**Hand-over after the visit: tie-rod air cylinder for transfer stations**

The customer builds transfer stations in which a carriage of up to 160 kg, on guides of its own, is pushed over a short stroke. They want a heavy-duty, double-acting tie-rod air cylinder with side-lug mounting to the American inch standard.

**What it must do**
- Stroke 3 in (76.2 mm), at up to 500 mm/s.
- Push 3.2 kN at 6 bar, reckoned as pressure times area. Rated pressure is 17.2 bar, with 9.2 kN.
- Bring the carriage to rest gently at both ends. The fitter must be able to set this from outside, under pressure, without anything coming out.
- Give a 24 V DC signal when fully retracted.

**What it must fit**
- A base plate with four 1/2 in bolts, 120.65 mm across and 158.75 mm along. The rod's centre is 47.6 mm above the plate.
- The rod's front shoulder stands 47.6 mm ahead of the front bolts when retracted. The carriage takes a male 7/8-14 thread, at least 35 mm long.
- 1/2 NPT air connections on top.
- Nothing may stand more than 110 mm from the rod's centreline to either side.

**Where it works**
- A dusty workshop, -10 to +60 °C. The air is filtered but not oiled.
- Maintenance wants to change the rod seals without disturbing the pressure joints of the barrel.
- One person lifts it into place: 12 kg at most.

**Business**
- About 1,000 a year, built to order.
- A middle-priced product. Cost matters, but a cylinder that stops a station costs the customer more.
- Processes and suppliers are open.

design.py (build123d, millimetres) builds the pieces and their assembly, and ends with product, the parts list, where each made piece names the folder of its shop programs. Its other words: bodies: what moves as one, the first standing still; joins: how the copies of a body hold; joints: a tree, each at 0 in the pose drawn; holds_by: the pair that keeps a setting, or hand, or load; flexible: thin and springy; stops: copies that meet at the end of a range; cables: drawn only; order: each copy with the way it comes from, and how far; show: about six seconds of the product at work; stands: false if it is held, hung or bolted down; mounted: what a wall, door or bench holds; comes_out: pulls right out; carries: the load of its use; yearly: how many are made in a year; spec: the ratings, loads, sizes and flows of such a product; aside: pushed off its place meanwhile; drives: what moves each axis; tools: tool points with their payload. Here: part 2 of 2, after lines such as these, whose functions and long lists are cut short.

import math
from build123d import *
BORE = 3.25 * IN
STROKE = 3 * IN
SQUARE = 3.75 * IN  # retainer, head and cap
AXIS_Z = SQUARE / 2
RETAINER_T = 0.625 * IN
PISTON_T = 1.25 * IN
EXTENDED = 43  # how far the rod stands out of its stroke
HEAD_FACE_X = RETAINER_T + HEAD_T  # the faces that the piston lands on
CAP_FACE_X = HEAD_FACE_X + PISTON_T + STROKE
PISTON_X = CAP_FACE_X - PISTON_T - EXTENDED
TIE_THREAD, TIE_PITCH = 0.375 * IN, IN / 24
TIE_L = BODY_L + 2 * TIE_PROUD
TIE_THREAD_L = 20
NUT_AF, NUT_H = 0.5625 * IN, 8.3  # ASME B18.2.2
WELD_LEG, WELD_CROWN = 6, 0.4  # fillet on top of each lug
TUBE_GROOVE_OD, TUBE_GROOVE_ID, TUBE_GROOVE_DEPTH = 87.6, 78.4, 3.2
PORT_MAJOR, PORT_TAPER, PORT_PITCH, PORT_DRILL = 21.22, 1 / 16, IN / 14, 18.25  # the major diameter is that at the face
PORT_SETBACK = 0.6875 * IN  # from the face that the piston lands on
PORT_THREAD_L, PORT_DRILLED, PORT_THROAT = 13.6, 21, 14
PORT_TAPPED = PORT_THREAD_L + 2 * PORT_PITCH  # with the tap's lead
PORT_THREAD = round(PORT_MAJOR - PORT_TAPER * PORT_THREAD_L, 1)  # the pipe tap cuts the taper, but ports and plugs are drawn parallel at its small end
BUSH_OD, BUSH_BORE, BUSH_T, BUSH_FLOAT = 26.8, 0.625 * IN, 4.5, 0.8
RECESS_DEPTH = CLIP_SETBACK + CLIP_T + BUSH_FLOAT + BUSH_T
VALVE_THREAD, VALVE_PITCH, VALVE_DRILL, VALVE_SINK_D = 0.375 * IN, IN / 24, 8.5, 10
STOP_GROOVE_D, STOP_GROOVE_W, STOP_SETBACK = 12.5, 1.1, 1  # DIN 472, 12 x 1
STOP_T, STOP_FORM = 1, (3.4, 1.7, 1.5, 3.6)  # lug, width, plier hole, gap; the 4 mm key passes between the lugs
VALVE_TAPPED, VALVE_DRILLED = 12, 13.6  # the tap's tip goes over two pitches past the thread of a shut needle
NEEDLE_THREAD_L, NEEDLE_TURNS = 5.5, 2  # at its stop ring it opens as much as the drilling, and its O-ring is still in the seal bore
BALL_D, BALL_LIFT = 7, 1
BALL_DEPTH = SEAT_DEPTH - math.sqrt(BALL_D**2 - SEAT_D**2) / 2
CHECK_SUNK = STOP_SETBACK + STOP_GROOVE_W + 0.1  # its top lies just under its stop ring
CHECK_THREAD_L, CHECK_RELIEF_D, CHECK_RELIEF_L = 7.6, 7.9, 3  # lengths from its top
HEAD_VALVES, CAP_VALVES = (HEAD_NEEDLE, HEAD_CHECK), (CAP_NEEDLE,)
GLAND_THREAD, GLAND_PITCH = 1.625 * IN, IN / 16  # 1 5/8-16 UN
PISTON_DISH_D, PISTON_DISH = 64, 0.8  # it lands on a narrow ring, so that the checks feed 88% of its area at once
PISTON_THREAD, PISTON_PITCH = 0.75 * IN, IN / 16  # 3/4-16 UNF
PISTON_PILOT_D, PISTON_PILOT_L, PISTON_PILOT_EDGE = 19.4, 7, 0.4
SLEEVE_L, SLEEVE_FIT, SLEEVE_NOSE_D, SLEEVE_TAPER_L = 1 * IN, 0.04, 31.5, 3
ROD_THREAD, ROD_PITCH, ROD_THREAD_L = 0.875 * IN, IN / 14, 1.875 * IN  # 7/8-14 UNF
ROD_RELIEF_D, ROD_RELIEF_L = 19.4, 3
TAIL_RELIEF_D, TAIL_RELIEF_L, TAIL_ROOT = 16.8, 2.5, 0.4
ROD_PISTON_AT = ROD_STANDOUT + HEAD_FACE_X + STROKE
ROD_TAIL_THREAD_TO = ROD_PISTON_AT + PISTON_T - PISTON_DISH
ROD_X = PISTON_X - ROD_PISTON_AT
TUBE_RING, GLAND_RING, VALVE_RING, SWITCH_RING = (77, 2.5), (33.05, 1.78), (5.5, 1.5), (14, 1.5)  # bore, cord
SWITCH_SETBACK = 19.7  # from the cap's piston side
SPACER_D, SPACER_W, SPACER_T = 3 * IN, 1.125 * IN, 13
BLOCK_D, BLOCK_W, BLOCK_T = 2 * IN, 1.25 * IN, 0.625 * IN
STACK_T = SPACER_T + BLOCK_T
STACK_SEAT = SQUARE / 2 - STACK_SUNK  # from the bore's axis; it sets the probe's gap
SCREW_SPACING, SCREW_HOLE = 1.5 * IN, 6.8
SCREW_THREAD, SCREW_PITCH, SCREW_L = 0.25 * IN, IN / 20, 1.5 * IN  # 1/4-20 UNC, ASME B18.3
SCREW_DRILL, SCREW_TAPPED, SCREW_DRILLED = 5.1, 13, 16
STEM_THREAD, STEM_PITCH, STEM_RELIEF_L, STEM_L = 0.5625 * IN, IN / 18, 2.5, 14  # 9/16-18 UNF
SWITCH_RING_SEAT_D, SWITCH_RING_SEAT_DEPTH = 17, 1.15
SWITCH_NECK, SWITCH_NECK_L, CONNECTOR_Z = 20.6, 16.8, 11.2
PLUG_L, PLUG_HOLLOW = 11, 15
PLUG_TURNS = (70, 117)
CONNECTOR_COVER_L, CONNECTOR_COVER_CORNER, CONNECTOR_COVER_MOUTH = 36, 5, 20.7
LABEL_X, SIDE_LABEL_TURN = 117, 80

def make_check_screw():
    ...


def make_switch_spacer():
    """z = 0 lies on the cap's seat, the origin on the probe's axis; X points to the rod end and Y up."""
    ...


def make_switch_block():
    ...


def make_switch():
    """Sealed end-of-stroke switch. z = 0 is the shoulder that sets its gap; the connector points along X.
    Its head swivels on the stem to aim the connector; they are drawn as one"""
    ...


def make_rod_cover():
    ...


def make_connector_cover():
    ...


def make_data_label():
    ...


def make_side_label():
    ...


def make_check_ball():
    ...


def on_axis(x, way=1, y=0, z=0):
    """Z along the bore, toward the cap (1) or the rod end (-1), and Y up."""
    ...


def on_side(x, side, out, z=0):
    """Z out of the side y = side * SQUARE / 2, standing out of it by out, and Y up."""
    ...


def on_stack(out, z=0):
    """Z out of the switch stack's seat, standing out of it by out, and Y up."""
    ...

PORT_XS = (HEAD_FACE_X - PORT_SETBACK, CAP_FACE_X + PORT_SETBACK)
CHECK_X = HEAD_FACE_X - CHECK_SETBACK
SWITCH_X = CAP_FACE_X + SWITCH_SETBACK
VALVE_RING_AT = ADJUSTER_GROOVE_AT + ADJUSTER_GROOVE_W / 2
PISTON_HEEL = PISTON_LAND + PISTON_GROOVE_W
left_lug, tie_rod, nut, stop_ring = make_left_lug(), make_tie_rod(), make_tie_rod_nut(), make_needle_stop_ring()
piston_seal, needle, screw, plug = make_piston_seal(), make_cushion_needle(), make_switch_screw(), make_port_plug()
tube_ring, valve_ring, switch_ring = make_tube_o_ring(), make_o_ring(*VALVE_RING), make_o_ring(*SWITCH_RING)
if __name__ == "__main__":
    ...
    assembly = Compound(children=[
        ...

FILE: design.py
        on_side(CHECK_X, 1, -STOP_SETBACK - STOP_T) * stop_ring,  # Needle stop ring-3
        on_side(CHECK_X, 1, -CHECK_SUNK - VALVE_RING_AT) * valve_ring,  # Valve O-ring-3
        on_side(CHECK_X, 1, -CHECK_SUNK) * make_check_screw(),  # Check screw-1
        on_side(CHECK_X, 1, -BALL_DEPTH) * make_check_ball(),  # Check ball-1
        on_stack(0) * make_switch_spacer(),  # Switch spacer-1
        on_stack(SPACER_T) * make_switch_block(),  # Switch block-1
        on_stack(STACK_T) * make_switch(),  # Switch-1
        *[on_stack(out + way * SWITCH_RING_SEAT_DEPTH / 2) * switch_ring for out, way in ((0, 1), (SPACER_T, 1), (STACK_T, -1))],  # Switch O-ring
        *[on_stack(STACK_T, way * SCREW_SPACING / 2) * screw for way in (-1, 1)],  # Switch screw
        *[Location((x, 0, SQUARE), (0, 0, turn)) * plug for x, turn in zip(PORT_XS, PLUG_TURNS)],  # Port plug
        on_axis(ROD_X - ROD_THREAD_L) * make_rod_cover(),  # Rod cover-1
        on_axis(SWITCH_X - SWITCH_NECK_L - CONNECTOR_COVER_L, 1, STACK_SEAT + STACK_T + CONNECTOR_Z) * make_connector_cover(),  # Connector cover-1
        on_axis(LABEL_X) * make_data_label(),  # Data label-1
        on_axis(LABEL_X) * Rot(0, 0, SIDE_LABEL_TURN) * make_side_label(),  # Side label-1
    ])


def thread(male, d, pitch, start, end):
    return {"male": male, "d": d, "pitch": pitch, "from": list(start), "to": list(end)}


def axial_thread(male, d, pitch, start, end):
    return thread(male, d, pitch, (0, 0, start), (0, 0, end))


def block_threads(valves):
    top = SQUARE / 2
    return [thread(False, PORT_THREAD, PORT_PITCH, (0, top, -PORT_SETBACK), (0, top - PORT_TAPPED, -PORT_SETBACK)),
            *(thread(False, VALVE_THREAD, VALVE_PITCH, (side * (top - mouth), 0, -setback), (side * (top - VALVE_TAPPED), 0, -setback)) for side, setback, mouth in valves)]


def o_ring(size):
    return {"bought": f"ORING {size[0]}x{size[1]}", "material": "rubber NBR"}


def filler(where):
    return {"bought": f"MIG filler wire ER70S-6, laid as a {WELD_LEG} mm fillet on the {where}", "material": "mild steel S235", "finish": "black paint"}


def copies(name, *numbers):
    return [f"{name}-{n}" for n in numbers]


def put(names, way, travel):
    return {"put": names if isinstance(names, list) else [names], "from": list(way), "travel": travel}


FRONT, REAR, LEFT, RIGHT, ABOVE = (-1, 0, 0), (1, 0, 0), (0, 1, 0), (0, -1, 0), (0, 0, 1)
LUGS = ["Left lug-1", "Right lug-1", "Left lug-2", "Counterbored lug-1"]
SHOP_BAR, RATED_BAR = 6, 17.2
PISTON_AREA = math.pi * BORE**2 / 4
SHOP_PUSH, RATED_PUSH = (round(PISTON_AREA * bar / 10, -1) for bar in (SHOP_BAR, RATED_BAR))
ROD_TIP = [ROD_X - ROD_THREAD_L, 0, AXIS_Z]

product = {
    "name": "Tie-rod air cylinder, 3.25 in bore x 3 in stroke, side lugs, cushioned, with end-of-stroke switch",
    "yearly": 1000,  # built to order in this bore and mount
    "pieces": {
        "Cap": {"folder": "cap", "material": "mild steel S235", "finish": "black paint", "threads": block_threads(CAP_VALVES) + [
            thread(False, SCREW_THREAD, SCREW_PITCH, (-STACK_SEAT, y, -SWITCH_SETBACK), (SCREW_TAPPED - STACK_SEAT, y, -SWITCH_SETBACK)) for y in (-SCREW_SPACING / 2, SCREW_SPACING / 2)]},
        "Head": {"folder": "head", "material": "mild steel S235", "finish": "black paint", "threads": block_threads(HEAD_VALVES)},
        "Retainer": {"folder": "retainer", "material": "mild steel S235", "finish": "black paint", "threads": [axial_thread(False, GLAND_THREAD, GLAND_PITCH, 0, -RETAINER_T)]},
        "Tube": {"folder": "tube", "material": "structural steel S355", "finish": "black paint", "inside": "chrome"},
        "Left lug": {"folder": "left_lug", "material": "mild steel S235", "finish": "black paint"},
        "Right lug": {"folder": "right_lug", "material": "mild steel S235", "finish": "black paint"},
        "Counterbored lug": {"folder": "counterbored_lug", "material": "mild steel S235", "finish": "black paint"},
        # The beads are no parts from stock: what is bought is the wire, which the welder lays
        "Left head weld": filler("head's left lug"),
        "Right head weld": filler("head's right lug"),
        "Left cap weld": filler("cap's left lug"),
        "Right cap weld": filler("cap's counterbored lug, over its groove"),
        "Tie rod": {"folder": "tie_rod", "material": "alloy steel 42CrMo4", "finish": "black paint", "threads": [
            axial_thread(True, TIE_THREAD, TIE_PITCH, 0, TIE_THREAD_L), axial_thread(True, TIE_THREAD, TIE_PITCH, TIE_L - TIE_THREAD_L, TIE_L)]},
        "Gland": {"folder": "gland", "material": "phosphor bronze", "finish": "bronze", "threads": [axial_thread(True, GLAND_THREAD, GLAND_PITCH, -RETAINER_T, 0)]},
        "Piston rod": {"folder": "piston_rod", "material": "alloy steel 42CrMo4", "finish": "chrome", "threads": [
            axial_thread(True, ROD_THREAD, ROD_PITCH, -ROD_THREAD_L, -ROD_RELIEF_L),
            axial_thread(True, PISTON_THREAD, PISTON_PITCH, ROD_PISTON_AT + PISTON_PILOT_L + TAIL_RELIEF_L, ROD_TAIL_THREAD_TO)]},
        "Piston": {"folder": "piston", "material": "cast iron", "finish": "cast iron", "threads": [axial_thread(False, PISTON_THREAD, PISTON_PITCH, PISTON_PILOT_L, PISTON_T - PISTON_DISH)]},
        "Sleeve carrier": {"folder": "sleeve_carrier", "material": "alloy steel 42CrMo4", "finish": "blackened steel"},
        "Cushion sleeve": {"folder": "cushion_sleeve", "material": "phosphor bronze", "finish": "bronze"},
        "Cushion bush": {"folder": "cushion_bush", "material": "phosphor bronze", "finish": "bronze"},
        "Cushion needle": {"folder": "cushion_needle", "material": "free-cutting steel 11SMnPb30", "finish": "blackened steel", "threads": [axial_thread(True, VALVE_THREAD, VALVE_PITCH, 0, -NEEDLE_THREAD_L)]},
        "Check screw": {"folder": "check_screw", "material": "free-cutting steel 11SMnPb30", "finish": "blackened steel", "threads": [axial_thread(True, VALVE_THREAD, VALVE_PITCH, -CHECK_RELIEF_L, -CHECK_THREAD_L)]},
        "Switch spacer": {"folder": "switch_spacer", "material": "mild steel S235", "finish": "blackened steel"},
        "Switch block": {"folder": "switch_block", "material": "mild steel S235", "finish": "blackened steel", "threads": [axial_thread(False, STEM_THREAD, STEM_PITCH, 0, BLOCK_T)]},
        "Switch": {"bought": "end-of-stroke cylinder proximity switch, magnetic contact 24 V DC 3 A, swivelling head with 7/8-16 three-pin connector, 200 bar", "material": "stainless steel 303", "finish": "stainless steel", "grams": 170,
                   "threads": [axial_thread(True, STEM_THREAD, STEM_PITCH, -STEM_RELIEF_L, -STEM_L)]},
        "Switch screw": {"bought": "socket head cap screw 1/4-20 UNC x 1 1/2, ASME B18.3, with locking patch", "material": "alloy steel", "finish": "blackened steel", "grams": 12,
                         "threads": [axial_thread(True, SCREW_THREAD, SCREW_PITCH, 0, -SCREW_L)]},
        "Tie rod nut": {"bought": "hex nut 3/8-24 UNF, grade 8, ASME B18.2.2", "material": "steel", "finish": "black paint", "grams": 7, "threads": [axial_thread(False, TIE_THREAD, TIE_PITCH, 0, NUT_H)]},
        # The lip seals are chosen for the cushions' peak of about 30 bar, not for the supply
        "Piston seal": {"bought": "piston lip seal, U-cup 3 1/4 x 2 7/8 in, nitrile 80 Shore A, 50 bar", "material": "rubber NBR", "finish": "black rubber", "grams": 5},
        "Rod seal": {"bought": "rod lip seal, U-cup 1 x 1 5/16 in, nitrile 80 Shore A, 50 bar", "material": "rubber NBR", "finish": "black rubber", "grams": 1.5},
        "Rod wiper": {"bought": "double-lip rod wiper 1 x 1 5/16 in, nitrile", "material": "rubber NBR", "finish": "black rubber", "grams": 1.7},
        "Oil wick": {"bought": "oiled felt wick ring for a 1 in rod seal", "material": "felt", "finish": "white felt", "grams": 0.1},
        "Wick washer": {"bought": "PTFE wick washer 1 x 1 5/16 in", "material": "PTFE", "finish": "white plastic", "grams": 0.5, "flexible": True},
        "Tube O-ring": o_ring(TUBE_RING),
        "Gland O-ring": o_ring(GLAND_RING),
        "Valve O-ring": o_ring(VALVE_RING),
        "Switch O-ring": o_ring(SWITCH_RING),
        "Check ball": {"bought": f"BALL {BALL_D:g}"},
        "Retaining ring": {"bought": "bore circlip DIN 472 28 x 1.2, groove 29.4 x 1.3", "material": "spring steel", "finish": "blackened spring steel", "grams": 1.8, "flexible": True},
        "Needle stop ring": {"bought": "bore circlip DIN 472 12 x 1, groove 12.5 x 1.1", "material": "spring steel", "finish": "blackened spring steel", "grams": 0.4, "flexible": True},
        "Port plug": {"bought": "threaded shipping plug 1/2 NPT, twelve-point slotted head", "material": "HDPE", "finish": "black plastic", "grams": 4.5,
                      "threads": [axial_thread(True, PORT_THREAD, PORT_PITCH, 0, -PLUG_L)]},
        "Rod cover": {"bought": "round vinyl cap 0.85 x 1 1/2 in", "material": "vinyl rubber", "finish": "black plastic", "grams": 5},
        "Connector cover": {"bought": "domed vinyl cap 0.85 x 1 7/16 in, necked at the mouth", "material": "vinyl rubber", "finish": "black plastic", "grams": 4.5},
        "Data label": {"bought": "self-adhesive film label 60 x 22, blank", "material": "PET", "finish": "white plastic", "grams": 0.3, "flexible": True},
        "Side label": {"bought": "self-adhesive film label 76 x 25, blank", "material": "PET", "finish": "#f0cc20 plastic", "grams": 0.4, "flexible": True},
    },
    "bodies": {
        "barrel": ["Cap-1"],
        "rod": ["Piston rod-1", "Sleeve carrier-1", "Cushion sleeve-1", "Piston-1", *copies("Piston seal", 1, 2), "Rod cover-1"],
        "head needle": ["Cushion needle-1", "Valve O-ring-1"],
        "cap needle": ["Cushion needle-2", "Valve O-ring-2"],
        "bush": ["Cushion bush-1"],
        "ball": ["Check ball-1"],
        "head plug": ["Port plug-1"],
        "cap plug": ["Port plug-2"],
    },
    "joins": [
        # MIG, in a jig that holds soles and outer faces flush: a 6 mm fillet on top, a 5 mm groove weld in the sole, and on the cap a 6 mm fillet
        # down the corner where the lug overhangs. Under the switch stack the top fillet is milled back, and a 4 mm groove weld makes up its throat.
        # The worst stress range is 14 MPa at 6 bar and 41 at 17.2. Only the top beads and that groove weld are drawn
        ["Left lug-1", "Head-1", "weld"], ["Right lug-1", "Head-1", "weld"], ["Left lug-2", "Cap-1", "weld"], ["Counterbored lug-1", "Cap-1", "weld"],
        ["Left head weld-1", "Left lug-1", "weld"], ["Right head weld-1", "Right lug-1", "weld"],
        ["Left cap weld-1", "Left lug-2", "weld"], ["Right cap weld-1", "Counterbored lug-1", "weld"],
        ["Piston-1", "Piston rod-1", "glue"],  # anaerobic adhesive locks and seals the thread
        ["Tube O-ring-1", "Head-1", "press"], ["Tube O-ring-2", "Cap-1", "press"],
        ["Needle stop ring-1", "Head-1", "snap"], ["Needle stop ring-2", "Cap-1", "snap"], ["Needle stop ring-3", "Head-1", "snap"],  # 13 across when free, they spring into their grooves
        ["Rod cover-1", "Piston rod-1", "press"], ["Connector cover-1", "Switch-1", "press"],  # pushed on by hand
        ["Data label-1", "Tube-1", "glue"], ["Side label-1", "Tube-1", "glue"],
    ],
    "joints": [
        # Nothing keys the rod: it also spins freely, undriven, so that it can be screwed into the load. Only the slide is listed
        {"name": "stroke", "type": "slide", "on": "barrel", "moves": "rod", "at": [RETAINER_T, 0, AXIS_Z], "axis": FRONT, "range": [-EXTENDED, STROKE - EXTENDED]},
        # A needle is captive between its seat and its stop ring
        *({"name": f"{end} cushion", "type": "screw", "on": "barrel", "moves": f"{end} needle", "at": [x, -SQUARE / 2, AXIS_Z], "axis": RIGHT, "pitch": VALVE_PITCH,
           "range": [-360, 360 * (NEEDLE_TURNS - 1)],
           "holds_by": [f"Valve O-ring-{n}", block]} for n, end, x, block in zip((1, 2), ("head", "cap"), PORT_XS, ("Head-1", "Cap-1"))),
        {"name": "cap check", "type": "slide", "on": "barrel", "moves": "bush", "at": [CAP_FACE_X + RECESS_DEPTH, 0, AXIS_Z], "axis": FRONT, "range": [0, BUSH_FLOAT], "holds_by": "load"},
        {"name": "head check", "type": "slide", "on": "barrel", "moves": "ball", "at": [CHECK_X, SQUARE / 2 - BALL_DEPTH, AXIS_Z], "axis": LEFT, "range": [0, BALL_LIFT], "holds_by": "load"},
        # The shipping plugs make way for the air fittings
        *({"name": f"{end} port", "type": "screw", "on": "barrel", "moves": f"{end} plug", "at": [x, 0, SQUARE], "axis": ABOVE, "pitch": PORT_PITCH,
           "range": [0, 360 * math.ceil(PLUG_L / PORT_PITCH)], "comes_out": True} for end, x in zip(("head", "cap"), PORT_XS)),
    ],
    "stops": [
        {"joint": "stroke", "at": -EXTENDED, "between": ["Piston-1", "Cap-1"]},
        {"joint": "stroke", "at": STROKE - EXTENDED, "between": ["Piston-1", "Head-1"]},
        {"joint": "head cushion", "at": -360, "between": ["Cushion needle-1", "Head-1"]},
        {"joint": "cap cushion", "at": -360, "between": ["Cushion needle-2", "Cap-1"]},
        {"joint": "head cushion", "at": 360 * (NEEDLE_TURNS - 1), "between": ["Cushion needle-1", "Needle stop ring-1"]},
        {"joint": "cap cushion", "at": 360 * (NEEDLE_TURNS - 1), "between": ["Cushion needle-2", "Needle stop ring-2"]},
        {"joint": "cap check", "at": 0, "between": ["Cushion bush-1", "Cap-1"]},
        {"joint": "cap check", "at": BUSH_FLOAT, "between": ["Cushion bush-1", "Retaining ring-1"]},
        {"joint": "head check", "at": 0, "between": ["Check ball-1", "Head-1"]},
        {"joint": "head check", "at": BALL_LIFT, "between": ["Check ball-1", "Check screw-1"]},
    ],
    # The ratings are the push at 6 and at 17.2 bar; the pull is a tenth less, by the rod's area
    "drives": [{"joint": "stroke", "by": ["Tube-1", "Piston-1"], "rated": SHOP_PUSH, "peak": RATED_PUSH, "speed": 500}],
    "tools": [{"on": "Piston rod-1", "at": ROD_TIP, "payload_kg": 160}],  # on guides of its own: half of the push at 6 bar
    # Supply: air at 6 bar (17.2 at most) from the host's five-port valve to both ports; the host's stop circuit dumps it.
    # Signal: the host feeds the switch with 24 V DC, 3 A at most, by a cordset on the switch's own connector. The cylinder carries no cable or board.
    "cables": [],
    "order": [
        {"group": "cap", "steps": [
            {"put": ["Cap-1"]},
            put("Left lug-2", RIGHT, 20), put("Counterbored lug-1", LEFT, 20), put(["Left cap weld-1", "Right cap weld-1"], ABOVE, 90),
            put("Cushion bush-1", FRONT, 25), put("Retaining ring-1", FRONT, 20), put("Tube O-ring-2", FRONT, 20),
            {"group": "cap needle", "steps": [{"put": ["Cushion needle-2"]}, put("Valve O-ring-2", LEFT, 20)]}, put("@cap needle", RIGHT, 35), put("Needle stop ring-2", RIGHT, 10)]},
        {"put": ["@cap"]},
        {"group": "tube", "steps": [
            {"put": ["Piston rod-1"]},
            put("Sleeve carrier-1", REAR, 95), put("Cushion sleeve-1", REAR, 90),
            put("Piston-1", REAR, 70),  # to 50 N m on the carrier, with a pin spanner against the rod's flats; the sleeve stays free
            put("Piston seal-1", FRONT, 220),
            # Both seals enter the bore heel first: the piston is pushed through until its second groove shows, and drawn back
            put("Tube-1", REAR, 100),
            {**put("Piston seal-2", REAR, 50), "aside": {"Tube-1": [PISTON_X + PISTON_T - PISTON_HEEL - 1 - CAP_FACE_X - TUBE_GROOVE_DEPTH, 0, 0]}}]},
        put("@tube", FRONT, 30),
        {"group": "head", "steps": [
            {"put": ["Head-1"]},
            put("Right lug-1", RIGHT, 20), put("Left lug-1", LEFT, 20), put(["Left head weld-1", "Right head weld-1"], ABOVE, 90),
            put("Tube O-ring-1", REAR, 20), put("Gland O-ring-1", FRONT, 20), put("Check ball-1", LEFT, 35),
            {"group": "check screw", "steps": [{"put": ["Check screw-1"]}, put("Valve O-ring-3", RIGHT, 20)]}, put("@check screw", LEFT, 30),  # to 4 N m
            put("Needle stop ring-3", LEFT, 10),
            {"group": "head needle", "steps": [{"put": ["Cushion needle-1"]}, put("Valve O-ring-1", LEFT, 20)]}, put("@head needle", RIGHT, 35), put("Needle stop ring-1", RIGHT, 10)]},
        put("@head", FRONT, 180),
        {"group": "gland", "steps": [
            {"put": ["Gland-1"]},
            put("Rod seal-1", FRONT, 25), put("Oil wick-1", REAR, 30), put("Wick washer-1", REAR, 30), put("Rod wiper-1", FRONT, 20), put("Retainer-1", REAR, 35)]},
        put("@gland", FRONT, 145),  # its pilot centres the retainer; it is seated to 65 N m once the nuts are tight
        put(copies("Tie rod", 1, 2, 3, 4), REAR, 225),
        put(copies("Tie rod nut", 1, 2, 3, 4), FRONT, 20),
        put(copies("Tie rod nut", 5, 6, 7, 8), REAR, 20),  # crosswise to 34 N m, with the lugs on a flat plate
        {"group": "switch", "steps": [
            {"put": ["Switch-1"]},
            put("Switch O-ring-3", RIGHT, 75), put("Switch block-1", RIGHT, 75), put("Switch O-ring-2", RIGHT, 60), put("Switch spacer-1", RIGHT, 60), put("Switch O-ring-1", RIGHT, 50)]},
        put("@switch", LEFT, 70),
        put(copies("Switch screw", 1, 2), LEFT, 45),
        put(copies("Port plug", 1, 2), ABOVE, 20),
        put(["Rod cover-1", "Connector cover-1"], FRONT, 45),
        put("Data label-1", ABOVE, 20), put("Side label-1", RIGHT, 20),
    ],
    "show": [
        {"move": {"stroke": -EXTENDED}, "seconds": 1},
        {"move": {"cap check": BUSH_FLOAT}, "seconds": 0.2},
        {"move": {"stroke": STROKE - EXTENDED - SLEEVE_L}, "seconds": 0.7},
        {"move": {"stroke": STROKE - EXTENDED, "cap check": 0}, "seconds": 0.7},
        {"move": {"head check": BALL_LIFT}, "seconds": 0.3},
        {"move": {"stroke": SLEEVE_L - EXTENDED}, "seconds": 0.7},
        {"move": {"stroke": -EXTENDED, "head check": 0}, "seconds": 0.7},
        {"move": {"stroke": STROKE - EXTENDED}, "seconds": 1},
        {"move": {"stroke": 0}, "seconds": 0.7},
    ],
    "stands": False,
    "mounted": LUGS,
    "carries": [{"on": ["Piston rod-1"], "newtons": RATED_PUSH, "way": REAR}],
    "spec": {
        "grams": 9500,
        "size": [326, 173, 106],
        "mates": [["Head-1", "1/2 NPT"], ["Cap-1", "1/2 NPT"], ["Piston rod-1", "7/8-14"]],
        "work": [{"drive": "stroke", "by": "fluid", "out": "stroke", "travel": STROKE, "newtons": SHOP_PUSH, "rated": RATED_PUSH}],
        "loads": [{"in": "Tube-1", "bar": RATED_BAR}],
        "flows": [
            {"of": "air", "bar": RATED_BAR, "in": [PORT_XS[0], 0, SQUARE - PORT_THREAD_L], "out": [HEAD_FACE_X + 5, 0, AXIS_Z + 30], "bore": 12},
            {"of": "air", "bar": RATED_BAR, "in": [PORT_XS[1], 0, SQUARE - PORT_THREAD_L], "out": [CAP_FACE_X - 5, 0, AXIS_Z + 30], "bore": 12},
            # In the cushions, the trapped air leaves past the needle; the 0.02 gap round sleeve or spear leaks about a quarter of what one turn passes
            *({"of": "air", "bar": RATED_BAR, "in": [x, 0, AXIS_Z + 30], "out": [port, 0, SQUARE - PORT_THREAD_L],
               "open": {"stroke": at, f"{end} cushion": 360}, "shut": {"stroke": at, f"{end} cushion": -360}}
              for end, x, port, at in zip(("head", "cap"), (HEAD_FACE_X + 3, CAP_FACE_X - 3), PORT_XS, (STROKE - EXTENDED - 6, 6 - EXTENDED))),
        ],
    },
}
